A maker of indexing tables and light machine-tool axes needs a two-phase hybrid stepper motor with eight free leads. It turns the axis directly and holds position without feedback. Its builders use several kinds of drive, so they must be able to wire each phase as one half-winding, or both in series or parallel. Fitters turn the axis by hand with the power off, and nothing has to be held then.

The motor bolts to an existing machine face and works indoors, at any attitude, in dry dust. It may stand at full current for hours. It is a middle-priced component: torque and a dependable fit count for more than the last saving, but it competes with many others.

A small-motor factory will build 20,000 a year. It can pay for one set of hard tooling. Skilled hand work must stay with the winding and the leads; nobody is to adjust the running fit of each motor.

| Need | Target or limit |
|---|---|
| Full step | 1.8° |
| Holding torque, both phases, bipolar | 8.5 N·m |
| Top speed | 1,000 rpm; torque may fall |
| Turning resistance, power off | 0.4 N·m at most |
| Half-winding current; supply | 4 A; chopper drive, 48–80 V DC |
| Shaft load | 220 N sideways, 20 mm from the face; 60 N axially, either way |
| Machine face | 60 mm h7 pilot in a recess 3 mm deep; four M6 cap screws on a 69.6 mm square |
| Shaft end | 14 mm h7 × 30 mm, 5 mm key |
| Body | within 86 mm square, lead exit excepted; 145 mm behind the face |
| Mass | 5 kg at most |
| Winding | 130 °C at most, in 40 °C air |
| Protection | IP40 |
| Pull on lead bundle | 80 N |

---

**Torque inside an 86 mm square**

The step fixes the tooth count: 50 rotor teeth give a pitch of 7.2°, and a quarter of that is 1.8°. Eight stator poles stand 45° apart, which is 6.25 pitches, so neighbouring poles are a quarter pitch out of step. Odd poles carry one phase and even poles the other.

I want the largest rotor that the square allows. A separate housing round the stator would cost too much room. With 3 mm walls inside 86 mm, the iron would end 40 mm from the axis, leaving 2.5 mm of yoke behind slots that reach 37.5 mm. The poles are 9 mm wide and each sends half its flux either way, so the yoke needs about 4.5 mm. I therefore make the painted stator iron itself the body, 85 mm square, with at least 5 mm of yoke behind the slots and a 50 mm rotor. Its corners are cut back for the machine's screws. From a mounting hole's centre to the hollow is 5.3 mm, which passes the 10 mm head of an M6 cap screw.

The simplest rotor has one magnet between two long toothed cores. In a row of 85 mm each core would be 41 mm long. The 45 × 20.2 mm magnet has 1,270 mm² of face; at 1.23 T it could put at most 0.24 T, on average, through such a core's rim (1.23 × 1,270 / 6,440). A 12 mm core gets up to 0.83 T. So I use three groups, each a 3 mm neodymium ring between two 12 mm cores, with 2 mm aluminium separators between groups. The row is 85 mm long and the stator stack 92 mm.

The six cores need a tangential pull of 8,500 / (2π × 25² × 72) = 0.030 N/mm² for 8.5 N·m. I estimate about 10.6 N·m with the motor hot, still to be tested. Two groups would give two thirds of that, 7.1 N·m, and miss the target.

Equal tooth pitches in stator and rotor would give the most torque, but I estimate 0.8 N·m of drag with the power off, twice the limit. I close the stator's pitch to 6.9°. Over six teeth the difference adds up to one step, so most of the drag cancels. My estimates are 0.24 N·m left, for a loss of 10% in holding torque.

The shaft has to be non-magnetic. A 20 mm steel core at 1.6 T would carry 0.5 mWb past magnets that supply 1.56 mWb at best, a third of the flux. Stainless 303 costs more than carbon steel, but it turns well.

**Keeping 0.08 mm open**

The air gap is 0.08 mm a side, and nobody may adjust it. Tie screws can't locate the caps: an M4 screw in a 4.5 mm hole can shift 0.25 mm. Each cap instead has a 2 mm spigot, 0.02 mm smaller in diameter than the stator bore. Spigot, joint face and bearing seat are turned in one chucking. The varnished stator is honed to 50.16 mm through air gap and spigot seats together, and the glued rotor is ground to 50.00 mm between centres. I estimate that run-out, fits, heat and magnetic pull use about 0.07 mm. That is the tightest point of the design, and the first lot must prove it. Before release, the limits of honing, grinding and fits must be added up at their worst, side load included.

Both bearings are 6203-ZZ, 106 mm apart between centres. The 220 N side load acts 32 mm ahead of the front one, which carries 220 × 138 / 106 = 286 N. Against a rating near 9.5 kN, grease will set the life. The same load bends the 20 mm part of the shaft by about 0.003 mm between the bearings. C3 clearance allows for the press fit and a hot shaft.

A three-turn wave spring behind the rear bearing pushes the rotor against the front cap's lip with 16 × (9.1 − 2.9) = 99 N. With the shaft up, the axial load and the rotor's estimated 13 N make 73 N. A stack 1% long still leaves 85 N, so the rotor stays seated. Clamping both outer rings would turn every length error and every bit of thermal growth into bearing load.

At the shaft end I check the 11 mm circle left under the keyway. Torsion gives 16 × 8,500 / (π × 11³) = 33 MPa. Bending at the keyway's inner end, 17.5 mm from the load, gives 29 MPa. Together they make √(29² + 3 × 33²) = 64 MPa. Doubled for the keyway's notch, that is 128 MPa, against about 190 MPa for 303 in yield or fatigue. The key bears 1,214 N on about 2 × 25 mm, or 24 MPa.

Four M4 × 120 screws clamp cap, stack and cap. At 1.6 N·m each pulls about 2 kN, and friction on the joints, at 0.1, holds 4 × 2,000 × 0.1 = 800 N, far more than the 190 N that 8.5 N·m asks at 45 mm radius. Their heads sit in notches, 1.4 mm below the flange face, and about 10 mm of thread engages in the rear cap.

**Winding, heat and eight leads**

Two 0.71 mm wires are laid together on each pole, 28 turns, one for each half of the phase. Four poles at 224 mm a turn make 25 m and 1.1 Ω. At 4 A, one half of each phase loses 2 × 16 × 1.1 = 35 W cold, and nearly 50 W once the copper is hot. In parallel, 2.8 A in every half loses the same but gives 157 ampere-turns a pole against 112. So 8.5 N·m belongs to bipolar wiring; with one half-winding I expect about 7.6 N·m.

Folded polyester film, 0.25 mm thick, lines the slots, and a moulded nylon insulator covers each end of the stack. Its posts guide the crossover wires. The rear one has a fork for the leads, where a cable tie bears and keeps a pull off the soldered joints. A rubber grommet closes the cap's notch. The same insulator serves both ends, so the front one carries an idle fork; that saves a mould.

**What 20,000 a year pays for**

The stack takes 184 sheets of 0.5 mm electrical steel, or 3.7 million a year, which justifies a progressive die. The rotor sheets come from the stator sheets' middles in the same die. Half-sheared pegs hold the sheets together. Sheets of 0.35 mm would lose less at speed but need 263 a stack. Rotor sheets have a tab a quarter pitch off a tooth, so turning a core over gives the half-pitch offset without a second part.

The caps are die-cast in A380, with stock only where they are turned or drilled. Insulators and grommet are moulded; liners, rear insulating ring and label are die-cut. Bearings, magnets, spring, shim, screws and key are bought.

The stack is pressed and gauged, insulated, wound, connected, varnished, honed and painted outside. The rotor is glued up, ground and given its bearings. Ring, shim, spring, stator, rotor and front cap then go on to the rear cap along one axis, and the screws go in from the front. The magnets are charged in the closed motor, all facing the same way. I don't plan for service inside: a charged rotor snaps to the bore and collects chips.

**Against the brief**

- Step: met, 1.8°.
- Holding torque: to be tested; about 10.6 N·m estimated hot, bipolar.
- 1,000 rpm: to be tested. In parallel, the back voltage there is about 10.6 / (√2 × 5.6) × 105 = 141 V, above the supply, so torque will be well below holding. What is left at 48 V has yet to be worked out from the winding's inductance.
- Turning resistance: to be tested; 0.24 N·m estimated, before the iron's own drag.
- Current and supply: to be tested. The winding's temperature decides whether it can stand at 4 A, and the supply range needs a run with the drives.
- Shaft loads: met for strength, bearing load and axial seating; the air gap under side load is to be tested.
- Machine face and shaft end: met in size, with a 60 mm pilot 2 mm high, 6.5 mm holes on 69.6 mm, and a 14 × 30 mm shaft end with a 5 mm key. The h7 limits aren't in the model yet and must go in.
- Body: met, 85 mm square and 130 mm long; the grommet stands out 1.5 mm at the lead exit.
- Mass: 4.4 kg estimated, to be weighed.
- Winding temperature: to be tested; 105 to 120 °C estimated.
- IP40: to be tested. Only bearing shields, closed joints and the grommet keep dust out. IP40 is probed with a 1 mm wire, so fine dust needs its own test.
- Lead pull: to be tested, once the hot fork's bending under 80 N is worked out.
- Wiring: met; both ends of all four half-windings come out, on eight leads.
- Volume: the processes suit 20,000 a year. Price: not costed.

design.py (build123d, millimetres) builds the pieces and their assembly, and ends with product, the parts list, where each made piece names the folder of its shop programs. Its other words: bodies: what moves as one, the first standing still; joins: how the copies of a body hold; joints: a tree, each at 0 in the pose drawn; flexible: thin and springy; cables: drawn only; order: each copy with the way it comes from, and how far; show: about six seconds of the product at work; stands: false if it is held, hung or bolted down; mounted: what a wall, door or bench holds; part_of: the larger machine; in_place: wound, tied or threaded where it sits; yearly: how many are made in a year; spec: the ratings, loads, sizes and flows of such a product; drives: what moves each axis; tools: tool points with their payload; tolerances: datums, sizes and fits that matter, by piece.

FILE: design.py
"""Two-phase hybrid stepper motor, 86 frame, 130 long: 1.8 degrees a step, 8.5 N m, 4 A, eight leads."""

import math

from build123d import *


# Every piece is built about the motor's axis: z toward the shaft's end, y toward the leads.
# A depth is measured backward from the flange face.

# Frame
FRAME = 85
FRONT_L = 21.5
STACK_L = 92  # gauged under pressure, and brought within half a sheet by the count
REAR_L = 16.5
STACK_END = FRONT_L + STACK_L
FLANGE_T = 9
FLANGE_R = 5
RECESS = 29  # from the middle to the wall of a corner recess
RECESS_R = 7
LOBE_R = 4
MOUNT_PITCH = 69.6  # NEMA 34 hole pattern
MOUNT_D = 6.5
MOUNT_SINK_D = 8.4
PILOT_D = 60  # h7 pilot of the 85 mm motor flange
PILOT_H = 2
PILOT_UNDER = 0.015  # the middle of h7
OPENING_D = 35.6
TIE_OUT, TIE_ALONG = FRAME / 2 - LOBE_R, RECESS - LOBE_R  # a tie screw stands in the middle of its lobe
TIE_HOLE_D = 4.5
NOTCH_W = 10
NOTCH_DEPTH = 4.5

# Castings
STOCK = 0.5  # on faces that are turned
BORE_STOCK = 0.25  # at the mouth of a cored bore
DRAFT_OUT = 1.2
DRAFT_IN = 2
DRAFT_SHORT = 3  # on walls and pins under 10 deep
CAST_R = 1.5
SMALL_R = 1  # on the floors of small pockets and round the rear cap's back
CAVITY_D = 80  # room for the end turns
FRONT_WALL = 4
REAR_WALL = 2.5
SPIGOT_H = 2  # each hub pilots in the stator's honed bore
SPIGOT_PLAY = 0.02
LEAD_IN = 0.5
EDGE_BREAK = 0.3
MOUNT_CORE_D, TAP_CORE_D = 5.8, 3.1  # cored holes at their mouths
TIE_CORE_FRONT, TIE_CORE_BACK = 3.5, 4.1  # two pins core each tie hole and meet at the parting
LOBE_POCKET_W, LOBE_POCKET_R = 6, 44  # cores out the lobes that take no screw
TAP_DEPTH = 13
TAP_DRILL_D = 3.3

# Laminations
SHEET_T = 0.5
STATOR_SHEETS = round(STACK_L / SHEET_T)
POLES = 8
POLE_TEETH = 6
POLE_W = 9
SHOE_BACK = 28  # from the axis to the back of a pole shoe
SLOT_R = 37.5  # to the slot's floor
SLOT_CORNER_R = 1.5
KEY_NOTCH_W, KEY_NOTCH_R = 4, 38.4  # in each slot's floor, for the insulators' plugs
ROTOR_TEETH = 50
TOOTH_PITCH = 360 / ROTOR_TEETH
STEP = TOOTH_PITCH / 4
STATOR_PITCH = TOOTH_PITCH - STEP / POLE_TEETH  # spreads the detent of a pole's teeth over one step, so that most of it cancels
ROTOR_D = 50  # ground on the shaft's centres once the glue has set
AIR_GAP = 0.08
BORE_D = ROTOR_D + 2 * AIR_GAP  # honed through the varnished stack
HUB_R = BORE_D / 2 + 0.4  # as cast, at the joint face
GULLET_W, GULLET_FLOOR = 1.9, 1.3  # between two teeth, at their tips and at their roots
GULLET_DEPTH = 1.3
SLOT_MOUTH = 2.7  # lets the winding nozzle in
DIMPLE_D = 2  # half-sheared pegs interlock the sheets
DIMPLE_H = SHEET_T / 2
DIMPLE_GRIP = 0.02  # a peg is so much wider than its pit
STATOR_DIMPLE_R = 39
ROTOR_DIMPLE_R = 17

# Rotor
GROUPS = 3  # core, magnet, core
CORE_L = 12  # gauged under pressure; the count brings the glued row of cores and rings to its length, or one sheet under at most
CORE_SHEETS = round(CORE_L / SHEET_T)
MAGNET_D, MAGNET_T = 45, 3
SEPARATOR_D, SEPARATOR_T = 47, 2
RING_BORE = 20.2  # of magnets and separators
GROUP_PITCH = 2 * CORE_L + MAGNET_T + SEPARATOR_T
ROTOR_START = FRONT_L + SPIGOT_H + 1  # 1 clear of the front hub and 2 of the rear one
CORE_BORE = 20
TAB_W, TAB_H = 4, 1.2  # keys each sheet to the shaft
GLUE_GAP = 0.04

# Bearings: 6203-ZZ C3, whose wider clearance outlasts the press fit and the growth of the hot shaft
BEARING_BORE, BEARING_D, BEARING_W = 17, 40, 12
HOUSING_D = BEARING_D + 0.01  # H7 seat, in which the outer ring slides
HOUSING_BAND = [-0.01, 0.015]  # the limits of 40 H7, from that size
INNER_RING_D = 24.4
RING_CHAMFER = 0.5
SHIELD_D = 34.4
SHIELD_SLITS, SLIT_R, SLIT = 12, 16.5, (1, 0.4, 2)  # nicks in the shield's rolled rim
FRONT_BEARING = 6  # depth of its front face
REAR_BEARING = STACK_END - SPIGOT_H + LEAD_IN
BALL_D, BALL_CIRCLE = 6.75, 28.5
# Crest-to-crest wave spring for a 40 bore: 9.1 high when free, 16 N/mm, 100 N as fitted, and 85 to 115 N on a stack 1% long or short.
# Overloaded, it goes solid after 1.7, before the rotor meets the rear hub
WAVE_D, WAVE_BORE, WAVE_T, WAVE_H = 39.4, 32.6, 0.41, 2.9
WAVE_TURNS, WAVES = 3, 3.5  # turns, and waves to a turn
CREST_GAP = 0.02  # where the turns touch
SHIM_D, SHIM_BORE, SHIM_T = 39.8, 28, 0.3
POCKET_FLOOR = REAR_BEARING + BEARING_W + WAVE_H + SHIM_T

# Shaft
SHAFT_D, SHAFT_OUT = 14, 30  # h7 shaft end, keyed to DIN 6885
SHAFT_CHAMFER = 0.6
JOURNAL_D = BEARING_BORE + 0.005  # k5 seat for the 6203
JOURNAL_BAND = [-0.004, 0.004]  # the limits of 17 k5, from that size
COLLAR_D = 23
SEAT_D = CORE_BORE - GLUE_GAP
SHAFT_END = REAR_BEARING + BEARING_W
RELIEF_W, RELIEF_DEPTH = 2, 0.2  # run-out for the grinding wheel
CENTRE_D, CENTRE_MOUTH, CENTRE_DEPTH = 2.5, 5.3, 5.5  # DIN 332 A 2.5 centre hole
KEY_W, KEY_L, KEYWAY_DEPTH = 5, 25, 3
KEYWAY_W = KEY_W - 0.03  # P9, which grips the key
CORE_KEYWAY_DEPTH = 1.3
SHAFT_ANGLE = -12 * STEP

# Winding
FILM_T = 0.25  # polyester
LINER_PLAY = 0.02  # filled by the varnish
LINER_PROUD = 1.5  # each end stands past the iron, inside the insulator's window
LINER_L = STACK_L + 2 * LINER_PROUD
LINER_BACK = 36  # from the axis to the liner's flat back
LINER_EDGE, LINER_MOUTH = 10, 2  # from a pole's middle to the film's edge on its shoe, and the width cut away beyond to clear the slot's mouth
BOBBIN_INSET = LINER_PLAY + FILM_T  # the wire lies on the film
PLUG_PLAY, PLUG_L = 0.1, 3  # a plug stands behind each liner, in the notch of the slot's floor
INSULATOR_D = 77
INSULATOR_PLATE = 2.5
INSULATOR_H, INSULATOR_WALL = 6.5, 1.2
PETAL_T, PETAL_W, PETAL_TOP, PETAL_H = 1.2, 18, 10, 5
LEDGE, ROOT_R = 0.4, 0.3  # the petals stand back from the windows, on rounded roots like the wall
POST_W, POST_T, POST_H = 5, 1.6, 13  # a wire post on the wall behind each slot
FORK_W, FORK_T = 15, 1.4  # as high as the posts; it stands across the cap's notch and takes the pull on the leads
WIRE_BEND_R = 1  # at the edges of a pole's end, to spare the enamel
MOULD_DRAFT = 0.5
WIRE_D = 0.76  # 0.71 copper with its enamel
LAYERS, FIRST_WIRES, LAST_WIRES = 6, 10, 9  # 2 x 28 turns
LAYER_PITCH = 0.65
LANE_PITCH = 0.8  # of the crossover wires on a post
COIL_BUILD = WIRE_D + (LAYERS - 1) * LAYER_PITCH
COIL_TOP = INSULATOR_PLATE + COIL_BUILD
COIL_START, BOBBIN_SIDE = SHOE_BACK + BOBBIN_INSET, POLE_W / 2 + BOBBIN_INSET
RING_D, RING_HOLE = 75, 55  # lines the rear cap

# Leads
LEAD_D = 1.8  # UL3266, AWG 20, for 125 C
LEAD_GRIP = 0.1  # tie and grommet press so far into the leads
EXIT_DEPTH = STACK_END + 9.5
LEAD_BEND_R = 3 * LEAD_D
LEAD_RUN = 26.2  # above the axis, where the leads turn aside over the rear hub
ARCH_R, ARCH_HEADING = 8, 20
HANK_X, HANK_Y, HANK_PITCH = -40, 150, 3.5
EXIT_W, EXIT_L, EXIT_R = 4 * LEAD_D - 2 * LEAD_GRIP, 2 * LEAD_D - 2 * LEAD_GRIP, LEAD_D / 2 - LEAD_GRIP
GROMMET_W, GROMMET_H, GROMMET_R = 14, 1.5, 0.5
GROMMET_NECK = 11  # the cap's notch
GROMMET_SQUEEZE = 0.25  # on each side of the neck
GROMMET_L = REAR_L - REAR_WALL
SLEEVE_D, SLEEVE_L = 2.6, 9
SLEEVE_RADII = (29.9, 32.6)
STRAP_W, STRAP_T, STRAP_HEAD = 2.5, 1, (3.6, 4.7, 5)
SLEEVE_DEPTH = STACK_END + COIL_TOP + SLEEVE_D / 2
NOTCH_FLAT = CAVITY_D / 2  # from the axis to the flat inside the rear cap's notch
FORK_FACE = INSULATOR_D / 2 - FORK_T  # from the axis to the face on which the tie's head bears
FORK_PAD = (STRAP_HEAD[1] - STRAP_W) / 2  # the strap bears on a pad, since the head is wider
PAD_FROM, PAD_TO = -3, 4.7  # across the fork
FORK_GAP, FORK_FLOOR = 4 * LEAD_D, EXIT_DEPTH - STACK_END - LEAD_D
STRAP_R = FORK_FACE - STRAP_HEAD[1] / 2

# Screws and label
SCREW_D, SCREW_L = 4, 120
SCREW_THREAD_L, SCREW_PITCH = 25, 0.7
HEAD_D, HEAD_H = 7, 2.6  # JIS B 1111 pan head
CROSS_SPAN, CROSS_W = 4.6, 0.9
CROSS_FLOOR, CROSS_DEPTH = 1.4, 2
SCREW_TIP = 0.45  # chamfer
WASHER_D, WASHER_BORE, WASHER_T = 8, 4.3, 0.5
WASHER_TEETH, WASHER_GAP, WASHER_TOOTH_H = 8, 1.2, 0.9
LABEL_W, LABEL_L, LABEL_T = 40, 25, 0.1

LOW = (Align.CENTER, Align.CENTER, Align.MIN)
TIE_HOLES = [(TIE_OUT, TIE_ALONG), (-TIE_ALONG, TIE_OUT), (-TIE_OUT, -TIE_ALONG), (TIE_ALONG, -TIE_OUT)]
MOUNT_HOLES = [(x * MOUNT_PITCH / 2, y * MOUNT_PITCH / 2) for x, y in ((1, 1), (-1, 1), (-1, -1), (1, -1))]
POLE_ANGLES = [k * 360 / POLES for k in range(POLES)]
HALF_POLE = 180 / POLES


def slope(degrees):
    return math.tan(math.radians(degrees))


def backward(z):
    """A plane across the axis that looks toward the rear; its y points down."""
    return Plane((0, 0, z), (1, 0, 0), (0, 0, -1))


def body_outline():
    """The square with recessed corners that the stack and both caps share."""
    with BuildSketch() as outline:
        Rectangle(FRAME, 2 * RECESS)
        Rectangle(2 * RECESS, FRAME)
        corners = outline.vertices().group_by(lambda v: round(math.hypot(v.X, v.Y)))
        fillet(corners[0], RECESS_R)
        fillet(outline.vertices().group_by(lambda v: round(math.hypot(v.X, v.Y), 2))[-1], LOBE_R)
    return outline.sketch


def coil_cavity(depth):
    """Section of the cored ring round a cap's hub: x is the radius, y the depth from the joint face."""
    rim, lean = CAVITY_D / 2, slope(DRAFT_IN)
    with BuildSketch() as section:
        Polygon((HUB_R, -STOCK), (rim + STOCK * lean, -STOCK), (rim - depth * lean, depth), (HUB_R + (depth + STOCK) * lean, depth), align=None)
        fillet(section.vertices().group_by(Axis.Y)[-1], CAST_R)
    return section.sketch


def cast_inside(joint, wall_depth, pocket_depth):
    """The cores of a cap's inside: coil cavity, bearing pocket and a pocket in each free lobe. joint: the joint face, looking into the cap."""
    lobe = Vector(TIE_OUT, -TIE_ALONG * joint.z_dir.Z).normalized()
    with BuildPart() as cores:
        with BuildSketch(joint.offset(-SPIGOT_H)):
            Circle(BEARING_D / 2 - BORE_STOCK)
        extrude(amount=SPIGOT_H + pocket_depth - STOCK, taper=DRAFT_IN)
        fillet(cores.faces().sort_by(Axis(joint.origin, joint.z_dir))[-1].edges(), SMALL_R)
        with BuildSketch(joint.offset(-STOCK)):
            with PolarLocations(0, 4):
                SlotCenterPoint(lobe * CAVITY_D / 2, lobe * LOBE_POCKET_R, LOBE_POCKET_W)
        extrude(amount=wall_depth, taper=DRAFT_IN)
        floor = joint.offset(wall_depth - STOCK).origin.Z
        fillet(cores.faces().filter_by_position(Axis.Z, floor - 0.01, floor + 0.01).edges(), SMALL_R)
        with BuildSketch(Plane(joint.origin, joint.x_dir, -joint.y_dir)):
            add(coil_cavity(wall_depth))
        revolve(axis=Axis.Z)
    return cores.part


def cast_pins(mouth, diameter, depth):
    """Core pins in the four lobes that take a tie screw; mouth looks into the casting."""
    with BuildPart() as pins:
        with BuildSketch(mouth):
            with Locations(*[(x, y * mouth.z_dir.Z) for x, y in TIE_HOLES]):
                Circle(diameter / 2)
        extrude(amount=depth, taper=DRAFT_IN)
    return pins.part


def cast_hub(joint):
    """The part of a cap's hub that stands beyond its joint face, as cast."""
    with BuildPart() as hub:
        with BuildSketch(Plane(joint.offset(-STOCK).origin, joint.x_dir, -joint.z_dir)):
            Circle(HUB_R)
        extrude(amount=SPIGOT_H - STOCK, taper=DRAFT_IN)
    return hub.part


def turned_inside(joint, pocket_depth):
    """What the lathe takes from a cap's inside in one chucking: joint face, spigot and H7 seat for the 6203."""
    spigot, seat, tip, over = (BORE_D - SPIGOT_PLAY) / 2, HOUSING_D / 2, -SPIGOT_H, -SPIGOT_H - 1
    with BuildPart() as cut:
        with BuildSketch(Plane(joint.origin, joint.x_dir, -joint.y_dir)):
            Polygon((0, over), (FRAME, over), (FRAME, 0), (spigot, 0), (spigot, tip + LEAD_IN), (spigot - LEAD_IN - 0.5, tip - 0.5),
                    (seat + LEAD_IN + 0.5, tip - 0.5), (seat, tip + LEAD_IN), (seat, pocket_depth), (0, pocket_depth), align=None)
        revolve(axis=Axis.Z)
    return cut.part


FRONT_JOINT = Plane.XY.offset(-FRONT_L)
REAR_JOINT = backward(0)


def front_casting():
    """Parted behind the flange."""
    with BuildPart() as cap:
        with BuildSketch(Plane.XY.offset(-FLANGE_T)):
            RectangleRounded(FRAME, FRAME, FLANGE_R)
        extrude(amount=FLANGE_T + STOCK, taper=DRAFT_OUT)
        with BuildSketch(backward(-FLANGE_T)):
            add(body_outline())
        extrude(amount=FRONT_L - FLANGE_T + STOCK, taper=DRAFT_OUT)
        with BuildSketch(Plane.XY.offset(STOCK)):  # pilot
            Circle(PILOT_D / 2 + STOCK)
        extrude(amount=PILOT_H - STOCK, taper=DRAFT_SHORT)
        add(cast_hub(FRONT_JOINT))
        add(cast_inside(FRONT_JOINT, FRONT_L - FRONT_WALL, FRONT_L - FRONT_BEARING), mode=Mode.SUBTRACT)
        with BuildSketch(backward(PILOT_H)):  # opening in front of the bearing
            Circle(OPENING_D / 2)
        extrude(amount=PILOT_H + FRONT_BEARING + STOCK, taper=DRAFT_SHORT, mode=Mode.SUBTRACT)
        with BuildSketch(backward(STOCK)):  # notches for the screw heads
            with PolarLocations(0, 4):
                with Locations((TIE_OUT + NOTCH_W / 2, -TIE_ALONG)):
                    SlotCenterToCenter(NOTCH_W, NOTCH_W)
        extrude(amount=NOTCH_DEPTH + STOCK, taper=DRAFT_SHORT, mode=Mode.SUBTRACT)
        with BuildSketch(backward(STOCK)):  # cored mounting holes
            with Locations(*MOUNT_HOLES):
                Circle(MOUNT_CORE_D / 2)
        extrude(amount=FLANGE_T + STOCK, taper=DRAFT_SHORT, mode=Mode.SUBTRACT)
        add(cast_pins(backward(-NOTCH_DEPTH), TIE_CORE_FRONT, FLANGE_T - NOTCH_DEPTH), mode=Mode.SUBTRACT)
        add(cast_pins(FRONT_JOINT.offset(-STOCK), TIE_CORE_BACK, FRONT_L - FLANGE_T + STOCK), mode=Mode.SUBTRACT)
    return cap.part


def make_front_cap():
    with BuildPart() as cap:
        add(front_casting())
        add(turned_inside(FRONT_JOINT, FRONT_L - FRONT_BEARING), mode=Mode.SUBTRACT)
        with BuildSketch(Plane.XZ):  # flange face and pilot, turned bright
            Polygon((PILOT_D / 2, 0), (FRAME, 0), (FRAME, PILOT_H), (PILOT_D / 2 - EDGE_BREAK, PILOT_H), (PILOT_D / 2, PILOT_H - EDGE_BREAK), align=None)
        revolve(axis=Axis.Z, mode=Mode.SUBTRACT)
        with Locations(*MOUNT_HOLES):
            CounterSinkHole(MOUNT_D / 2, MOUNT_SINK_D / 2, FLANGE_T + 1, 90)
        with Locations(*TIE_HOLES):
            Hole(TIE_HOLE_D / 2)
    return cap.part


def lead_notch():
    """The rear cap's notch for the grommet and the flat inside it, open toward the stack."""
    with BuildPart() as notch:
        with BuildSketch(REAR_JOINT.offset(-STOCK)):
            with Locations((0, -FRAME / 2)):
                Rectangle(GROMMET_NECK, 2 * (FRAME / 2 - NOTCH_FLAT + 2))
            with Locations((0, -NOTCH_FLAT)):
                RectangleRounded(2 * GROMMET_NECK, 6, 2, align=(Align.CENTER, Align.MIN))
        extrude(amount=GROMMET_L + STOCK, taper=DRAFT_IN)
    return notch.part


def rear_casting():
    """Parted at the joint face. Its back is plain"""
    with BuildPart() as cap:
        with BuildSketch(REAR_JOINT.offset(-STOCK)):
            add(body_outline())
        extrude(amount=REAR_L + STOCK, taper=DRAFT_OUT)
        fillet(cap.faces().sort_by(Axis.Z)[0].edges(), SMALL_R)
        add(cast_hub(REAR_JOINT))
        add(cast_inside(REAR_JOINT, REAR_L - REAR_WALL, POCKET_FLOOR - STACK_END), mode=Mode.SUBTRACT)
        add(lead_notch(), mode=Mode.SUBTRACT)
        for mouth in (REAR_JOINT.offset(-STOCK), Plane.XY.offset(-REAR_L)):
            add(cast_pins(mouth, TAP_CORE_D, (REAR_L + STOCK) / 2), mode=Mode.SUBTRACT)
    return cap.part


def make_rear_cap():
    with BuildPart() as cap:
        add(rear_casting())
        add(turned_inside(REAR_JOINT, POCKET_FLOOR - STACK_END), mode=Mode.SUBTRACT)
        with Locations(*TIE_HOLES):  # M4
            CounterSinkHole(SCREW_D / 2, SCREW_D / 2 + EDGE_BREAK, TAP_DEPTH, 90)
            Hole(TAP_DRILL_D / 2)
    return cap.part


def slots(floor, inset=0.0):
    """The eight winding slots inside that floor, drawn in from poles and shoes by inset."""
    with BuildSketch() as slot:
        add(floor)
        RegularPolygon(SHOE_BACK + inset, POLES, major_radius=False, rotation=HALF_POLE, mode=Mode.SUBTRACT)
        with PolarLocations(0, POLES // 2, angular_range=180):
            Rectangle(FRAME, POLE_W + 2 * inset, mode=Mode.SUBTRACT)
        apex = (SHOE_BACK + inset) / math.cos(math.radians(HALF_POLE))
        fillet(slot.vertices().filter_by(lambda v: abs(math.hypot(v.X, v.Y) - apex) > 0.01), SLOT_CORNER_R - inset)
    return slot.sketch


def windows(inset=0.0):
    """The slots as the liners shape them, with a flat back."""
    with BuildSketch() as backs:
        RegularPolygon(LINER_BACK - inset, POLES, major_radius=False)
    return slots(backs.sketch, inset)


def slot_mouths():
    with BuildSketch() as mouths:
        with PolarLocations(SHOE_BACK, POLES, HALF_POLE):
            Rectangle(10, SLOT_MOUTH)
    return mouths.sketch


def stator_slots():
    """The slots in the iron, each with its mouth and the notch in its floor."""
    with BuildSketch() as floor:
        Circle(SLOT_R)
    with BuildSketch() as slot:
        add(slots(floor.sketch))
        add(slot_mouths())
        with PolarLocations(SLOT_R, POLES, HALF_POLE):
            RectangleRounded(2 * (KEY_NOTCH_R - SLOT_R), KEY_NOTCH_W, EDGE_BREAK)
    return slot.sketch


STATOR_GULLETS = [pole + (k - POLE_TEETH / 2) * STATOR_PITCH for pole in POLE_ANGLES for k in range(1, POLE_TEETH)]
ROTOR_GULLETS = [90 + STEP + k * TOOTH_PITCH for k in range(ROTOR_TEETH)]  # a quarter pitch off the tab
STATOR_DIMPLES = [(STATOR_DIMPLE_R * math.cos(math.radians(a)), STATOR_DIMPLE_R * math.sin(math.radians(a))) for a in POLE_ANGLES[1::2]]
ROTOR_DIMPLES = [(ROTOR_DIMPLE_R * math.cos(math.radians(a)), ROTOR_DIMPLE_R * math.sin(math.radians(a))) for a in POLE_ANGLES[1::2]]


def gullet(radius, way, over=GULLET_DEPTH / 2):
    """Corners of the gap between two teeth, on the x axis, from over beyond their tips. It is sunk outward from the bore (way 1) or inward from the rotor's rim (way -1)."""
    root, past, mouth = radius + way * GULLET_DEPTH, radius - way * over, GULLET_W + (GULLET_W - GULLET_FLOOR) * over / GULLET_DEPTH
    return [(past, -way * mouth / 2), (root, -way * GULLET_FLOOR / 2), (root, way * GULLET_FLOOR / 2), (past, way * mouth / 2)]


def stator_profile():
    with BuildSketch() as sheet:
        add(body_outline())
        Circle(BORE_D / 2, mode=Mode.SUBTRACT)
        add(stator_slots(), mode=Mode.SUBTRACT)
        with Locations(*[Rot(0, 0, a) for a in STATOR_GULLETS]):
            Polygon(*gullet(BORE_D / 2, 1), align=None, mode=Mode.SUBTRACT)
        with Locations(*TIE_HOLES):
            Circle(TIE_HOLE_D / 2, mode=Mode.SUBTRACT)
    return sheet.sketch


def rotor_profile():
    """A core that is turned over on the shaft stands half a tooth pitch from its neighbour."""
    with BuildSketch() as sheet:
        Circle(ROTOR_D / 2)
        with Locations(*[Rot(0, 0, a) for a in ROTOR_GULLETS]):
            Polygon(*gullet(ROTOR_D / 2, -1), align=None, mode=Mode.SUBTRACT)
        Circle(CORE_BORE / 2, mode=Mode.SUBTRACT)
        with Locations((0, CORE_BORE / 2)):
            Rectangle(TAB_W - GLUE_GAP, 2 * TAB_H)
    return sheet.sketch


def lamination(profile, dimples, last):
    """Pegs on each sheet enter the pits of the next; the last sheet of a stack is pierced there instead."""
    with BuildPart() as sheet:
        extrude(profile, amount=SHEET_T)
        with Locations(*dimples):
            Cylinder(DIMPLE_D / 2, SHEET_T if last else DIMPLE_H, align=LOW, mode=Mode.SUBTRACT)
        if not last:
            with Locations(*[(x, y, SHEET_T) for x, y in dimples]):
                Cylinder((DIMPLE_D + DIMPLE_GRIP) / 2, DIMPLE_H, align=LOW)
    return sheet.part


def make_stator_sheet():
    return lamination(stator_profile(), STATOR_DIMPLES, last=False)


def make_stator_end_sheet():
    return lamination(stator_profile(), STATOR_DIMPLES, last=True)


def make_rotor_sheet():
    return lamination(rotor_profile(), ROTOR_DIMPLES, last=False)


def make_rotor_end_sheet():
    return lamination(rotor_profile(), ROTOR_DIMPLES, last=True)


def make_slot_liner():
    """Film, folded four times to lie on both poles and shoes of the slot after the first pole"""
    with BuildPart() as liner:
        with BuildSketch():
            add(windows(LINER_PLAY).faces().sort_by_distance(Vector(SLOT_R, 0).rotate(Axis.Z, HALF_POLE))[0])
            add(windows(BOBBIN_INSET), mode=Mode.SUBTRACT)
            with PolarLocations(SHOE_BACK, POLES):
                with Locations((0, LINER_EDGE), (0, -LINER_EDGE - LINER_MOUTH)):
                    Rectangle(2, LINER_MOUTH, align=(Align.CENTER, Align.MIN), mode=Mode.SUBTRACT)
        extrude(amount=LINER_L)
    return liner.part


def coil_section():
    """Across one side of a coil: x along the pole, y away from it."""
    top = COIL_BUILD - WIRE_D / 4
    with BuildSketch() as section:
        Polygon((0, 0), (FIRST_WIRES * WIRE_D, 0), (FIRST_WIRES * WIRE_D, 2 * WIRE_D), ((LAST_WIRES - 0.5) * WIRE_D, top), (0, top), align=None)
        fillet(section.vertices().group_by(Axis.Y)[0], SLOT_CORNER_R - BOBBIN_INSET)
        with Locations(*[((k + 0.5) * WIRE_D, COIL_BUILD - WIRE_D / 2) for k in range(LAST_WIRES)]):
            Circle(WIRE_D / 2 - 0.01)
    return section.sketch


def end_turn(end):
    """A coil's way round the first pole's end, which lies at z = end."""
    side, top = BOBBIN_SIDE - WIRE_BEND_R, end - WIRE_BEND_R
    with BuildPart() as turn:
        with BuildSketch(Plane((COIL_START, BOBBIN_SIDE, top), (1, 0, 0), (0, 0, 1))):  # round the corner
            add(coil_section())
        revolve(axis=Axis((0, side, top), (1, 0, 0)), revolution_arc=90)
        with BuildSketch(Plane((COIL_START, side, end), (1, 0, 0), (0, -1, 0))):  # across the pole's end
            add(coil_section())
        extrude(amount=side)
        mirror(about=Plane.XZ)
    return turn.part


def make_coil():
    """Two wires laid together, 28 turns round the first pole; z = 0 is the middle of the stack."""
    end = STACK_L / 2 + INSULATOR_PLATE
    with BuildPart() as coil:
        with BuildSketch():  # in the slots
            with Locations((COIL_START, BOBBIN_SIDE)):
                add(coil_section())
            mirror(about=Plane.XZ)
        extrude(amount=end - WIRE_BEND_R)
        add(end_turn(end))
        mirror(about=Plane.XY)
    return coil.part


def lead_fork():
    """The part of an insulator in which the leads lie side by side, with the cable tie bearing on its inner face."""
    flare = (POST_H - LEAD_IN - FORK_FLOOR) * slope(DRAFT_IN)
    with BuildPart() as fork:
        with BuildSketch():
            with Locations((0, FORK_FACE + FORK_T / 2)):
                RectangleRounded(FORK_W, FORK_T, ROOT_R)
            with Locations((PAD_FROM, FORK_FACE - FORK_PAD)):
                Rectangle(PAD_TO - PAD_FROM, FORK_PAD + FORK_T / 2, align=Align.MIN)
        extrude(amount=POST_H, taper=MOULD_DRAFT)
        with BuildSketch(Plane.XZ) as gap:
            flank = [(FORK_GAP / 2, FORK_FLOOR), (FORK_GAP / 2 + flare, POST_H - LEAD_IN), (FORK_GAP / 2 + flare + EDGE_BREAK, POST_H)]
            Polygon(*flank, *[(-x, z) for x, z in reversed(flank)], align=None)
            fillet(gap.vertices().group_by(Axis.Y)[0], EXIT_R)
        extrude(amount=-FRAME, mode=Mode.SUBTRACT)
    return fork.part


def make_insulator():
    """Stands on the stack's end face, z = 0, with a plug in each slot and the liners' ends in its windows"""
    petal, rim = SHOE_BACK - LEDGE - PETAL_T / 2, INSULATOR_D / 2
    with BuildPart() as insulator:
        with BuildSketch():  # plugs
            with PolarLocations(LINER_BACK, POLES, HALF_POLE):
                RectangleRounded(KEY_NOTCH_R - PLUG_PLAY - LINER_BACK, KEY_NOTCH_W - PLUG_PLAY, LEAD_IN, align=(Align.MIN, Align.CENTER))
        extrude(amount=-PLUG_L)
        chamfer(insulator.faces().group_by(Axis.Z)[0].edges(), EDGE_BREAK)
        with BuildSketch():  # plate over yoke and poles
            Circle(rim)
            RegularPolygon(petal - PETAL_T / 2, POLES, major_radius=False, rotation=HALF_POLE, mode=Mode.SUBTRACT)
        extrude(amount=INSULATOR_PLATE)
        lean = (INSULATOR_H - INSULATOR_PLATE) * slope(MOULD_DRAFT)
        with BuildSketch(Plane.XZ):  # outer wall
            Polygon((rim - INSULATOR_WALL, INSULATOR_PLATE), (rim, INSULATOR_PLATE), (rim - lean, INSULATOR_H), (rim - INSULATOR_WALL + lean, INSULATOR_H), align=None)
        revolve(axis=Axis.Z)
        lean = PETAL_H * slope(MOULD_DRAFT)
        with PolarLocations(petal, POLES):  # petals keep the end turns out of the bore
            with Locations(Location((0, 0, INSULATOR_PLATE + PETAL_H / 2), (90, 0, 0))):
                Wedge(PETAL_T, PETAL_H, PETAL_W, lean, (PETAL_W - PETAL_TOP) / 2, PETAL_T - lean, (PETAL_W + PETAL_TOP) / 2)
        floor = insulator.faces().filter_by_position(Axis.Z, INSULATOR_PLATE - 0.01, INSULATOR_PLATE + 0.01)[0]
        fillet(floor.edges().filter_by(lambda edge: edge.length > PETAL_TOP), ROOT_R)
        with BuildSketch(Plane.XY.offset(INSULATOR_PLATE)):  # wire posts
            with PolarLocations(LINER_BACK + POST_T / 2, POLES, HALF_POLE):
                RectangleRounded(POST_T, POST_W, LEAD_IN)
        extrude(amount=POST_H - INSULATOR_PLATE, taper=MOULD_DRAFT)
        crown = insulator.faces().filter_by_position(Axis.Z, INSULATOR_H - 0.01, INSULATOR_H + 0.01).filter_by(Axis.Z)
        fillet(crown.edges().filter_by(lambda edge: edge.geom_type != GeomType.CIRCLE or edge.radius < POST_T), ROOT_R)  # the posts' roots
        add(lead_fork())
        with BuildSketch():  # windows for liners and wire
            add(windows())
            add(slot_mouths())
        extrude(amount=INSULATOR_H, mode=Mode.SUBTRACT)
        with PolarLocations(0, POLES):  # rounded seats for the end turns
            add(end_turn(INSULATOR_PLATE), mode=Mode.SUBTRACT)
    return insulator.part


def make_shaft():
    """z = 0 is the flange face."""
    c, out, journal, collar, seat = SHAFT_CHAMFER, SHAFT_D / 2, JOURNAL_D / 2, COLLAR_D / 2, SEAT_D / 2
    front_shoulder = FRONT_BEARING + BEARING_W
    with BuildPart() as shaft:
        with BuildSketch(Plane.XZ):
            Polygon((0, SHAFT_OUT), (out - c, SHAFT_OUT), (out, SHAFT_OUT - c), (out, 0), (journal - c, 0), (journal, -c), (journal, -front_shoulder),
                    (collar - EDGE_BREAK, -front_shoulder), (collar, -front_shoulder - EDGE_BREAK), (collar, -ROTOR_START), (seat, -ROTOR_START),
                    (seat, EDGE_BREAK - REAR_BEARING), (seat - EDGE_BREAK, -REAR_BEARING), (journal, -REAR_BEARING), (journal, c - SHAFT_END), (journal - c, -SHAFT_END), (0, -SHAFT_END), align=None)
            for radius, z in ((out, 0), (journal, -front_shoulder), (seat, -ROTOR_START - RELIEF_W), (journal, -REAR_BEARING - RELIEF_W)):
                with Locations((radius - RELIEF_DEPTH, z)):
                    Rectangle(1, RELIEF_W, align=Align.MIN, mode=Mode.SUBTRACT)
        revolve(axis=Axis.Z)
        with Locations(Pos(0, 0, SHAFT_OUT), Pos(0, 0, -SHAFT_END) * Rot(180, 0, 0)):
            CounterSinkHole(CENTRE_D / 2, CENTRE_MOUTH / 2, CENTRE_DEPTH, 60)
        with BuildSketch(Plane.XZ.offset(KEYWAY_DEPTH - out)):  # keyway, open at the end
            with Locations((0, SHAFT_OUT)):
                SlotCenterToCenter(2 * KEY_L, KEYWAY_W, rotation=90)
        extrude(amount=-KEYWAY_DEPTH, mode=Mode.SUBTRACT)
        with BuildSketch(Plane.XZ.offset(CORE_KEYWAY_DEPTH - seat)):  # keyway for the cores' tabs
            with Locations((0, -REAR_BEARING)):
                SlotCenterToCenter(2 * (REAR_BEARING - ROTOR_START), TAB_W, rotation=90)
        extrude(amount=-COLLAR_D, mode=Mode.SUBTRACT)
    return shaft.part


def ring(outer, bore, thickness):
    with BuildPart() as disc:
        with BuildSketch():
            Circle(outer / 2)
            Circle(bore / 2, mode=Mode.SUBTRACT)
        extrude(amount=thickness)
    return disc.part


def make_separator():
    return ring(SEPARATOR_D, RING_BORE, SEPARATOR_T)


def make_magnet():
    return ring(MAGNET_D, RING_BORE, MAGNET_T)


def make_insulating_ring():
    return ring(RING_D, RING_HOLE, FILM_T)


def make_shim():
    return ring(SHIM_D, SHIM_BORE, SHIM_T)


def make_joint_sleeve():
    return ring(SLEEVE_D, LEAD_D, SLEEVE_L)


def make_grommet():
    """z = 0 lies against the stack; y is measured from the motor's axis. It follows the draft of the cap's wall."""
    top, back = FRAME / 2, GROMMET_L + 1
    outer = [top - (STOCK + depth) * slope(DRAFT_OUT) for depth in (0, back)]
    inner = [NOTCH_FLAT - (STOCK + depth) * slope(DRAFT_IN) for depth in (0, GROMMET_L)]
    fork = INSULATOR_D / 2
    with BuildPart() as grommet:
        with BuildSketch(REAR_JOINT):  # neck
            with Locations((0, -top - 1)):
                Rectangle(GROMMET_NECK + 2 * GROMMET_SQUEEZE, top + 1 - fork, align=(Align.CENTER, Align.MIN))
        extrude(amount=GROMMET_L, taper=DRAFT_IN)
        with BuildSketch(Plane.YZ):  # outer flange, and the inner lip between the fork and the cap's wall
            Polygon((outer[0], 0), (outer[1], -back), (top + GROMMET_H, -back), (top + GROMMET_H, 0), align=None)
            Polygon((inner[0], 0), (fork, 0), (fork, -GROMMET_L), (inner[1], -GROMMET_L), align=None)
        extrude(amount=GROMMET_W / 2, both=True)
        with BuildSketch(Plane.XZ.offset(-fork)):  # a tongue plugs the fork behind the leads, and so keeps the grommet on the stator
            with Locations((0, STACK_END - EXIT_DEPTH - EXIT_L / 2)):
                Rectangle(FORK_GAP + 2 * GROMMET_SQUEEZE, POST_H - FORK_FLOOR - EXIT_L, align=(Align.CENTER, Align.MAX))
        extrude(amount=FORK_T)
        fillet(grommet.faces().sort_by(Axis.Y)[-1].edges(), GROMMET_R)
        with BuildSketch(Plane.XZ):
            with Locations((0, STACK_END - EXIT_DEPTH)):
                RectangleRounded(EXIT_W, EXIT_L, EXIT_R)
        extrude(amount=-FRAME, mode=Mode.SUBTRACT)
    return grommet.part


def make_label():
    with BuildPart() as label:
        with BuildSketch():
            Ellipse(LABEL_W / 2, LABEL_L / 2)
        extrude(amount=LABEL_T)
    return label.part


def make_inner_ring():
    with BuildPart() as inner:
        add(ring(INNER_RING_D, BEARING_BORE, BEARING_W))
        chamfer(inner.edges().filter_by(GeomType.CIRCLE).group_by(SortBy.RADIUS)[0], RING_CHAMFER)
        with Locations((0, 0, BEARING_W / 2)):  # raceway
            Torus(BALL_CIRCLE / 2, BALL_D / 2 + 0.01, mode=Mode.SUBTRACT)
    return inner.part


def make_outer_ring():
    """With both shields, each sunk between the rings and rolled in at its rim."""
    bore, rim, outside = INNER_RING_D / 2 + 0.05, SHIELD_D / 2, BEARING_D / 2
    face = [(bore, 1), (bore + 0.5, 1), (bore + 0.8, 0.3), (rim - 1.9, 0.3), (rim - 1.4, 1.1), (rim - 1, 1.1), (rim - 0.7, 0.3), (rim - 0.2, 0.3), (rim, 0), (outside - RING_CHAMFER, 0), (outside, RING_CHAMFER)]
    with BuildPart() as outer:
        with BuildSketch(Plane.XZ):
            Polygon(*face, *[(r, BEARING_W - z) for r, z in reversed(face)], align=None)
            with Locations((BALL_CIRCLE / 2, BEARING_W / 2)):
                Circle(BALL_D / 2)
        revolve(axis=Axis.Z)
        with Locations((0, 0, 0), (0, 0, BEARING_W)):
            with PolarLocations(SLIT_R, SHIELD_SLITS):
                Box(*SLIT, mode=Mode.SUBTRACT)
    return outer.part


def make_wave_washer():
    """One flat wire, coiled so that each turn's troughs lie on the crests of the turn before."""
    halves, pitch = round(2 * WAVES), (WAVE_H + CREST_GAP) / WAVE_TURNS
    peaks = [k // halves * pitch + k % 2 * (pitch - WAVE_T - CREST_GAP) for k in range(WAVE_TURNS * halves)]
    heights = [a + (b - a) * (1 - math.cos(k * math.pi / 6)) / 2 for a, b in zip(peaks, peaks[1:]) for k in range(6)] + peaks[-1:]
    rims = [Edge.make_spline([Vector(d / 2, 0, z).rotate(Axis.Z, k * 60 / halves) for k, z in enumerate(heights)]) for d in (WAVE_BORE, WAVE_D)]
    with BuildPart() as washer:
        extrude(Face.make_surface_from_curves(*rims), amount=WAVE_T, dir=(0, 0, 1))
    return washer.part


def make_screw():
    """Pan head with a cross recess; z = 0 is the face that bears."""
    head, shank, tip = HEAD_D / 2, SCREW_D / 2, SCREW_TIP
    with BuildPart() as screw:
        with BuildSketch(Plane.XZ):
            with BuildLine():
                Polyline((head, HEAD_H / 2), (head, 0), (shank, 0), (shank, tip - SCREW_L), (shank - tip, -SCREW_L), (0, -SCREW_L), (0, HEAD_H))
                TangentArc((0, HEAD_H), (head, HEAD_H / 2), tangent=(1, 0))
            make_face()
        revolve(axis=Axis.Z)
        for plane in (Plane.XZ, Plane.YZ):
            with BuildSketch(plane):
                Polygon((-CROSS_FLOOR / 2, HEAD_H - CROSS_DEPTH), (CROSS_FLOOR / 2, HEAD_H - CROSS_DEPTH), (CROSS_SPAN / 2, HEAD_H), (-CROSS_SPAN / 2, HEAD_H), align=None)
            extrude(amount=CROSS_W / 2, both=True, mode=Mode.SUBTRACT)
    return screw.part


def make_lock_washer():
    with BuildPart() as washer:
        with BuildSketch():
            Circle(WASHER_D / 2)
            Circle(WASHER_BORE / 2, mode=Mode.SUBTRACT)
            with PolarLocations(WASHER_D / 2, WASHER_TEETH):
                Rectangle(2 * WASHER_TOOTH_H, WASHER_GAP, mode=Mode.SUBTRACT)
        extrude(amount=WASHER_T)
    return washer.part


def make_key():
    with BuildPart() as key:
        Box(KEY_L, KEY_W, KEY_W, align=LOW)
        chamfer(key.edges(), EDGE_BREAK)
    return key.part


def make_cable_tie():
    """Drawn tight round the eight leads, which run along y."""
    with BuildPart() as tie:
        with BuildSketch(Plane.XZ):
            RectangleRounded(EXIT_W + 2 * STRAP_T, EXIT_L + 2 * STRAP_T, EXIT_R + STRAP_T)
            RectangleRounded(EXIT_W, EXIT_L, EXIT_R, mode=Mode.SUBTRACT)
        extrude(amount=STRAP_W / 2, both=True)
        with Locations((EXIT_W / 2 + STRAP_T / 2 + STRAP_HEAD[0] / 2, 0, 0)):
            Box(*STRAP_HEAD)
    return tie.part


def at(depth, turn=0):
    """The place on the axis at that depth, z forward."""
    return Location((0, depth, FRAME / 2), (90, 0, 0)) * Rot(0, 0, turn)

OVER = Rot(0, 180, 0)
GROUP_STARTS = [ROTOR_START + k * GROUP_PITCH for k in range(GROUPS)]
# Both cores of a group turn their pierced end sheets away from the magnet.
CORE_FACES = [place for start in GROUP_STARTS for place in (at(start + CORE_L, SHAFT_ANGLE), at(start + CORE_L + MAGNET_T, SHAFT_ANGLE) * OVER)]
JOINT_POLES = (135, 180, -45, -90)  # the end turns that carry the joint sleeves
END_COILS = (135, 180, 270, 225)  # the coil whose two wires end in each pair of sleeves
SLEEVE_PLACES = [at(SLEEVE_DEPTH, pole) * Pos(r, SLEEVE_L / 2, 0) * Rot(90, 0, 0) for pole in JOINT_POLES for r in SLEEVE_RADII]

if __name__ == "__main__":
    stator_sheet, rotor_sheet, rotor_end_sheet = make_stator_sheet(), make_rotor_sheet(), make_rotor_end_sheet()
    liner, insulator, coil, sleeve = make_slot_liner(), make_insulator(), make_coil(), make_joint_sleeve()
    magnet, separator, inner_ring, outer_ring = make_magnet(), make_separator(), make_inner_ring(), make_outer_ring()
    screw, lock_washer = make_screw(), make_lock_washer()
    assembly = Compound(children=[
        at(0) * make_front_cap(),  # Front cap-1
        at(STACK_END) * make_rear_cap(),  # Rear cap-1
        *[at(STACK_END - k * SHEET_T) * stator_sheet for k in range(STATOR_SHEETS - 1)],  # Stator sheet
        at(FRONT_L + SHEET_T) * make_stator_end_sheet(),  # Stator end sheet-1
        *[at(STACK_END + LINER_PROUD, pole) * liner for pole in POLE_ANGLES],  # Slot liner
        at(FRONT_L) * insulator,  # Insulator-1
        at(STACK_END) * OVER * insulator,  # Insulator-2
        *[at(FRONT_L + STACK_L / 2, pole) * coil for pole in POLE_ANGLES],  # Coil
        *[place * sleeve for place in SLEEVE_PLACES],  # Joint sleeve
        at(EXIT_DEPTH) * Pos(0, STRAP_R) * make_cable_tie(),  # Cable tie-1
        at(STACK_END) * make_grommet(),  # Grommet-1
        at(STACK_END + REAR_L - REAR_WALL) * make_insulating_ring(),  # Insulating ring-1
        at(0, SHAFT_ANGLE) * make_shaft(),  # Shaft-1
        *[face * Pos(0, 0, k * SHEET_T) * rotor_sheet for face in CORE_FACES for k in range(CORE_SHEETS - 1)],  # Rotor sheet
        *[face * Pos(0, 0, CORE_L - SHEET_T) * rotor_end_sheet for face in CORE_FACES],  # Rotor end sheet
        *[at(start + CORE_L + MAGNET_T) * magnet for start in GROUP_STARTS],  # Magnet
        *[at(start) * separator for start in GROUP_STARTS[1:]],  # Separator
        *[at(depth + BEARING_W) * inner_ring for depth in (FRONT_BEARING, REAR_BEARING)],  # Bearing inner ring
        *[at(depth + BEARING_W) * outer_ring for depth in (FRONT_BEARING, REAR_BEARING)],  # Bearing outer ring
        at(POCKET_FLOOR - SHIM_T) * make_wave_washer(),  # Wave washer-1
        at(POCKET_FLOOR) * make_shim(),  # Shim-1
        *[at(NOTCH_DEPTH) * Pos(x, y) * lock_washer for x, y in TIE_HOLES],  # Lock washer
        *[at(NOTCH_DEPTH - WASHER_T) * Pos(x, y) * screw for x, y in TIE_HOLES],  # Tie screw
        at(-SHAFT_OUT, SHAFT_ANGLE) * Plane((0, SHAFT_D / 2 - KEYWAY_DEPTH, -KEY_L / 2), (0, 0, 1), (0, 1, 0)).location * make_key(),  # Key-1
        Pos(0, FRONT_L + STACK_L / 2, FRAME) * make_label(),  # Label-1
    ])


def copies(name, count):
    return [f"{name}-{k}" for k in range(1, count + 1)]


def chain(names, kind):
    return [[a, b, kind] for a, b in zip(names, names[1:])]


def stacked(names, way):
    return [{"put": [names[0]]}, *[{"put": [name], "from": way, "travel": 5} for name in names[1:]]]


def on_pole(pole, out, across, depth):
    return (at(depth, pole) * Pos(out, across)).position


def bent(corners, radius):
    """A wire's way: straight from corner to corner, each rounded to the radius or as far as its sides allow."""
    corners = [Vector(corner) for corner in corners]
    sides = [b - a for a, b in zip(corners, corners[1:])]
    halves = [math.radians(a.get_angle(b)) / 2 for a, b in zip(sides, sides[1:])]
    leans = [0, *map(math.tan, halves), 0]
    fits = [side.length / (a + b) for side, a, b in zip(sides, leans, leans[1:])]
    way = [(corners[0], sides[0])]
    for k, half in enumerate(halves):
        a, b, r = sides[k].normalized(), sides[k + 1].normalized(), min(radius, 0.95 * fits[k], 0.95 * fits[k + 1])
        corner, reach = corners[k + 1], r * math.tan(half)
        way += [(corner - a * reach, a), (corner + (b - a).normalized() * (r / math.cos(half) - r), a + b), (corner + b * reach, b)]
    way.append((corners[-1], sides[-1]))
    return [["stator", [round(v, 2) for v in point], [round(v, 3) for v in heading.normalized()]] for point, heading in way]


def lead(finish, column, y, pole, lane, loop):
    """From its joint on a coil, round behind the end turns, out through tie and grommet, over the arch, through its loop and down to the floor."""
    x = column * LEAD_D / 2
    way, out, run = (1 if x < 0 else -1), SLEEVE_RADII[abs(x) > LEAD_D], LEAD_RUN + abs(x)
    passed, corner = list(range(90 + way * 45, pole, way * 45)), way * out * slope(HALF_POLE)
    mouth = Vector(x, y, FRAME + GROMMET_H)
    inside = [mouth, (x, y, FRAME / 2 + run), (way * (run - out * math.sqrt(2)), y if passed else SLEEVE_DEPTH, FRAME / 2 + run)]
    inside += [on_pole(p, out, corner, y) for p in passed[:-1]]
    if passed:
        inside += [on_pole(passed[-1], out, way * SLEEVE_L / 2, y), on_pole(passed[-1], out, corner, SLEEVE_DEPTH)]
    inside.append(on_pole(pole, out, 0, SLEEVE_DEPTH))
    heading = Vector(0, 1).rotate(Axis.Z, -ARCH_HEADING)
    radius = ARCH_R - heading.dot(Vector(x, y - EXIT_DEPTH))
    top = mouth + Vector(0, 0, radius)
    far = top + heading * 2 * radius
    fall = HANK_Y + lane * HANK_PITCH
    outside = [mouth, top, far, (far.X, far.Y, loop[0]), *loop[1:], (HANK_X, fall, loop[-1][2]), (HANK_X, fall, LEAD_D / 2), (0, fall, LEAD_D / 2)]
    return {"d": LEAD_D, "finish": finish, "through": bent(inside[::-1], LEAD_BEND_R)[:-1] + bent(outside, 2 * ARCH_R)}


COIL_SIDE = BOBBIN_SIDE + COIL_BUILD + WIRE_D / 4


def tail(coil, pole, out):
    """A coil's end, from the slot after its pole up into a joint sleeve, on its own end turn or on the next."""
    side = COIL_SIDE if pole == coil else -COIL_SIDE
    corners = [on_pole(coil, out, COIL_SIDE, STACK_END - 2), on_pole(pole, out, side, SLEEVE_DEPTH), on_pole(pole, out, 0, SLEEVE_DEPTH)]
    return {"d": WIRE_D, "finish": "copper", "through": bent(corners, 5)}


def crossover(pole, side, lane):
    """From one side of a coil, round the outside of a post, into the same side of the next coil of its phase, which so runs the other way round."""
    out, over = COIL_START + (2.5 + 2 * side + lane % 2) * LANE_PITCH, FRONT_L - COIL_TOP - (lane + 0.6) * LANE_PITCH
    start, finish = [[on_pole(p, out, side * COIL_SIDE, depth) for depth in (FRONT_L + 2, over)] for p in (pole, pole + 90)]
    post = [on_pole(pole + 45 + side * HALF_POLE, LINER_BACK + POST_T + WIRE_D / 2, way * POST_W / 2, over) for way in (-1, 1)]
    return {"d": WIRE_D, "finish": "copper", "through": bent([*start, *post, *finish[::-1]], 3 * WIRE_D)}


FRONT_ROW, REAR_ROW = EXIT_DEPTH - LEAD_D / 2, EXIT_DEPTH + LEAD_D / 2
# Each lead: its colour, its place in the grommet, the pole of its joint, its lane to the floor, and its loop: the height that it falls to, then the corners.
LEADS = [
    lead("red plastic", -1, FRONT_ROW, 135, 0, [55, (27, 163, 83), (24, 177, 65), (13, 157, 51)]),
    lead("yellow plastic", 3, REAR_ROW, -90, 2, [56, (46, 150, 81), (39, 169, 72), (9, 163, 54)]),
    lead("#27305a plastic", -3, FRONT_ROW, 135, 7, [60, (47, 166, 66), (44, 179, 51), (13, 174, 52)]),
    lead("black plastic", 1, REAR_ROW, -90, 6, [33, (19, 163, 73), (35, 172, 68), (26, 181, 48), (13, 172, 44)]),
    lead("white plastic", -1, REAR_ROW, 180, 4, [63, (44, 175, 51), (43, 181, 39), (16, 167, 48)]),
    lead("grey plastic", 3, FRONT_ROW, -45, 3, [71, (36, 152, 56), (52, 152, 50), (32, 162, 45)]),
    lead("#4a3c30 plastic", -3, REAR_ROW, 180, 5, [59, (40, 176, 66), (31, 190, 52), (11, 171, 46)]),
    lead("#4f9a5c plastic", 1, FRONT_ROW, -45, 1, [52, (33, 154, 61), (53, 145, 60), (47, 160, 47), (18, 161, 50)]),
]
TAILS = [tail(coil, pole, out) for coil, pole in zip(END_COILS, JOINT_POLES) for out in SLEEVE_RADII]
CROSSOVERS = [crossover(225 + 45 * k, side, 2 * (k % 3) + wire) for k, side in enumerate((1, 1, -1, -1, 1, 1)) for wire in (0, 1)]

FORWARD, BACKWARD, UP = [0, -1, 0], [0, 1, 0], [0, 0, 1]
KEY_WAY_IN = [round(v, 4) for v in Vector(UP).rotate(Axis.Y, -SHAFT_ANGLE)]
STATOR_STACK = copies("Stator sheet", STATOR_SHEETS - 1) + ["Stator end sheet-1"]
ROTOR_SHEETS = copies("Rotor sheet", 2 * GROUPS * (CORE_SHEETS - 1))
CORES = [ROTOR_SHEETS[k * (CORE_SHEETS - 1):(k + 1) * (CORE_SHEETS - 1)] + [f"Rotor end sheet-{k + 1}"] for k in range(2 * GROUPS)]
LINERS, COILS, SLEEVES = copies("Slot liner", POLES), copies("Coil", POLES), copies("Joint sleeve", 8)
ON_SHAFT = [name for k in range(1, GROUPS + 1) for name in (f"@core {2 * k - 1}", f"Magnet-{k}", f"@core {2 * k}", f"Separator-{k}")][:-1]

product = {
    "name": "Hybrid stepper motor, 86 frame, 130 long, 1.8 degrees, 8.5 N m, 4 A, eight leads",
    "yearly": 20000,
    "pieces": {
        "Front cap": {"folder": "front_cap", "material": "aluminium A380", "finish": "aluminium", "inside": "dark grey paint"},
        "Rear cap": {"folder": "rear_cap", "material": "aluminium A380", "finish": "black paint", "inside": "aluminium"},
        # The finished stack is honed and painted as one, and the finished rotor is ground as one
        "Stator sheet": {"folder": "stator_sheet", "material": "electrical steel M400-50A", "finish": "black paint", "inside": "steel"},
        "Stator end sheet": {"folder": "stator_end_sheet", "material": "electrical steel M400-50A", "finish": "black paint", "inside": "steel"},
        "Slot liner": {"folder": "slot_liner", "material": "PET", "finish": "#efe9d6 plastic"},
        "Insulator": {"folder": "insulator", "material": "PA6-GF30", "finish": "#f1ecdc plastic"},
        "Coil": {"bought": "enamelled copper wire 0.71, wound in place 2 x 28 turns", "material": "copper", "finish": "copper", "grams": 45},
        "Joint sleeve": {"bought": "heat-shrink solder sleeve terminal 2.6 x 9", "material": "polyolefin", "finish": "black plastic", "grams": 0.1},
        "Cable tie": {"bought": "cable tie 2.5 x 100, heat-stabilised nylon, 80 N", "material": "pa66", "finish": "natural white nylon", "grams": 0.3, "flexible": True},
        "Grommet": {"folder": "grommet", "material": "rubber EPDM", "finish": "black rubber"},
        "Insulating ring": {"folder": "insulating_ring", "material": "PET", "finish": "#e4dcc3 plastic"},
        "Shaft": {"folder": "shaft", "material": "stainless steel 303", "finish": "stainless steel"},
        "Rotor sheet": {"folder": "rotor_sheet", "material": "electrical steel M400-50A", "finish": "steel"},
        "Rotor end sheet": {"folder": "rotor_end_sheet", "material": "electrical steel M400-50A", "finish": "steel"},
        "Magnet": {"bought": "ring magnet 45 x 20.2 x 3, neodymium N38SH, 150 C, to be magnetised along", "material": "neodymium magnet", "finish": "dark grey paint", "grams": 28.6},
        "Separator": {"folder": "separator", "material": "aluminium 5052-H32", "finish": "aluminium"},
        "Bearing inner ring": {"bought": "BEARING 6203-ZZ C3", "material": "steel", "finish": "steel"},
        "Bearing outer ring": {"bought": "BEARING 6203-ZZ C3", "material": "steel", "finish": "steel"},
        "Wave washer": {"bought": "crest-to-crest wave spring for a 40 bore, 39.4 x 32.6 x 0.41, 3 turns, 9.1 free, 100 N at 2.9", "material": "spring steel", "finish": "blackened steel", "grams": 3.5, "flexible": True},
        "Shim": {"bought": "shim ring 28 x 40 x 0.3, steel, DIN 988", "material": "steel", "finish": "bright steel", "grams": 1.5},
        "Lock washer": {"bought": "toothed lock washer DIN 6797 A 4.3", "material": "spring steel", "finish": "zinc steel", "grams": 0.1},
        "Tie screw": {"bought": "long pan head machine screw M4 x 120, cross recess, class 8.8", "material": "steel", "finish": "zinc steel", "grams": 12,
                      "threads": [{"male": True, "d": SCREW_D, "pitch": SCREW_PITCH, "from": [0, 0, SCREW_THREAD_L - SCREW_L], "to": [0, 0, -SCREW_L]}]},
        "Key": {"bought": "square-ended parallel key DIN6885 B 5 x 5 x 25, steel C45", "material": "steel C45", "finish": "bright steel", "grams": 4.91},
        "Label": {"folder": "label", "material": "PET", "finish": "#6cb4dc plastic"},
    },
    "tolerances": {
        "Shaft": {"features": [{"at": [JOURNAL_D / 2, 0, -depth - BEARING_W / 2], "size": JOURNAL_BAND} for depth in (FRONT_BEARING, REAR_BEARING)]},
        "Front cap": {"features": [{"at": [HOUSING_D / 2, 0, -FRONT_BEARING - BEARING_W / 2], "size": HOUSING_BAND}]},
        "Rear cap": {"features": [{"at": [HOUSING_D / 2, 0, STACK_END - REAR_BEARING - BEARING_W / 2], "size": HOUSING_BAND}]},
    },
    "bodies": {
        "stator": ["Front cap-1"],
        "rotor": ["Shaft-1", "Key-1", *sum(CORES, []), *copies("Magnet", GROUPS), *copies("Separator", GROUPS - 1), *copies("Bearing inner ring", 2)],
    },
    # The pegs keep each stack together until screws or glue hold it. Retaining compound holds cores, magnets and separators; the winding's varnish bonds liners, insulators and sleeves.
    "joins": [
        *chain(STATOR_STACK, "press"),
        *[join for core in CORES for join in chain(core, "press")],
        *[[name, "Shaft-1", "glue"] for core in CORES for name in core],
        *[[f"Magnet-{k // 2 + 1}", core[0], "glue"] for k, core in enumerate(CORES)],
        *[[f"Separator-{(k + 1) // 2}", CORES[k][-1], "glue"] for k in range(1, 2 * GROUPS - 1)],
        *[[inner, "Shaft-1", "press"] for inner in copies("Bearing inner ring", 2)],
        ["Key-1", "Shaft-1", "press"],
        *[[name, STATOR_STACK[STATOR_SHEETS // 2], "glue"] for name in LINERS],
        *[[name, insulator, "tie"] for name in COILS for insulator in copies("Insulator", 2)],
        ["Insulator-1", STATOR_STACK[-1], "glue"],
        ["Insulator-2", STATOR_STACK[0], "glue"],
        *[[name, COILS[JOINT_POLES[k // 2] // 45], "glue"] for k, name in enumerate(SLEEVES)],
        ["Insulating ring-1", "Rear cap-1", "glue"],
        ["Label-1", STATOR_STACK[STATOR_SHEETS // 2], "glue"],
    ],
    "joints": [{"name": "shaft", "type": "hinge", "on": "stator", "moves": "rotor", "at": [0, 0, FRAME / 2], "axis": FORWARD}],
    # Direct drive, 1,000 rpm at most, by all eight coils on all three magnets; one of each is named
    "drives": [{"joint": "shaft", "by": ["Coil-1", "Magnet-1"], "rated": 8.5, "peak": 8.5, "speed": 6000, "brake": False}],
    "tools": [{"on": "Shaft-1", "at": [0, -20, FRAME / 2], "payload_kg": 22}],
    # Supply: an external two-phase chopper drive on 48 to 80 V DC, which limits the currents; its stop circuit cuts them. No board, brake or sensor in the motor.
    # The frame is earthed through its bright flange face.
    # Phase A runs through the poles at 135, 45, 315 and 225 degrees: half A1 from red to yellow, half A2 from blue to black.
    # Phase B runs through the poles at 180, 90, 0 and 270 degrees: half B1 from white to grey, half B2 from brown to green.
    # Each half: four coils in series, wound in turn right and left, 1.1 ohm, 4 A; a phase takes 5.6 A in parallel (2.8 A a lead), 2.8 A in series.
    "cables": LEADS + TAILS + CROSSOVERS,
    # The sheets interlock in the die. The wound stator is varnished on a mandrel between parallel plates, and its bore is then honed; the glued rotor is ground
    # between centres before it takes its bearings; the magnets are charged in the closed motor. The order names only what is put together
    "order": [
        {"group": "wound stator", "steps": [
            *stacked(STATOR_STACK, FORWARD),
            {"put": ["Insulator-1"], "from": FORWARD, "travel": 10},
            {"put": ["Insulator-2"], "from": BACKWARD, "travel": 10},
            {"put": LINERS, "from": FORWARD, "travel": 110},
            {"put": COILS, "in_place": "wound"},
            *[{"put": [name], "from": BACKWARD, "travel": 10} for name in SLEEVES],
            {"put": ["Grommet-1"], "from": BACKWARD, "travel": 20},
            {"put": ["Cable tie-1"], "in_place": "tied"},
        ]},
        *[{"group": f"core {k + 1}", "steps": stacked(core, BACKWARD if k % 2 else FORWARD)} for k, core in enumerate(CORES)],
        {"group": "rotor", "steps": [
            {"put": ["Shaft-1"]},
            *[{"put": [name], "from": BACKWARD, "travel": 110} for name in ON_SHAFT],
            {"put": ["Bearing inner ring-1", "Bearing outer ring-1"], "from": FORWARD, "travel": 55},
            {"put": ["Bearing inner ring-2", "Bearing outer ring-2"], "from": BACKWARD, "travel": 20},
        ]},
        *[{"group": f"screw {k}", "steps": [{"put": [f"Tie screw-{k}"]}, {"put": [f"Lock washer-{k}"], "from": BACKWARD, "travel": SCREW_L + 5}]} for k in (1, 2, 3, 4)],
        {"put": ["Rear cap-1"]},
        *[{"put": [name], "from": FORWARD, "travel": 25} for name in ("Insulating ring-1", "Shim-1", "Wave washer-1", "@wound stator")],
        {"put": ["@rotor"], "from": FORWARD, "travel": 120},
        {"put": ["Front cap-1"], "from": FORWARD, "travel": 60},
        *[{"put": [f"@screw {k}"], "from": FORWARD, "travel": SCREW_L + 10} for k in (1, 3, 2, 4)],  # crosswise, to 1.6 N m
        {"put": ["Key-1"], "from": KEY_WAY_IN, "travel": 10},
        {"put": ["Label-1"], "from": UP, "travel": 10},
    ],
    "show": [
        *[{"move": {"shaft": k * 50 * STEP}, "seconds": 0.7} for k in (1, 2, 3)],
        {"move": {"shaft": 0}, "seconds": 1.2},
        {"move": {"shaft": 720}, "seconds": 2.7, "steady": True},
    ],
    "stands": False,
    "mounted": ["Front cap-1"],
    "part_of": "machine tool axis",
    "spec": {
        "size": [FRAME, SHAFT_OUT + STACK_END + REAR_L, None],
        "grams": 4400,
        "mates": [["Front cap-1", f"holes {MOUNT_PITCH}"]],
        "volts": 48, "watts": 35, "ip": 40,
        "loads": [
            {"on": "Shaft-1", "newtons": 220, "way": [0, 0, -1], "at": [0, -20, FRAME / 2]},
            {"on": "Shaft-1", "newtons": 60, "way": BACKWARD, "at": [0, -SHAFT_OUT, FRAME / 2]},
            {"joint": "shaft", "newton_metres": 8.5},
        ],
    },
}
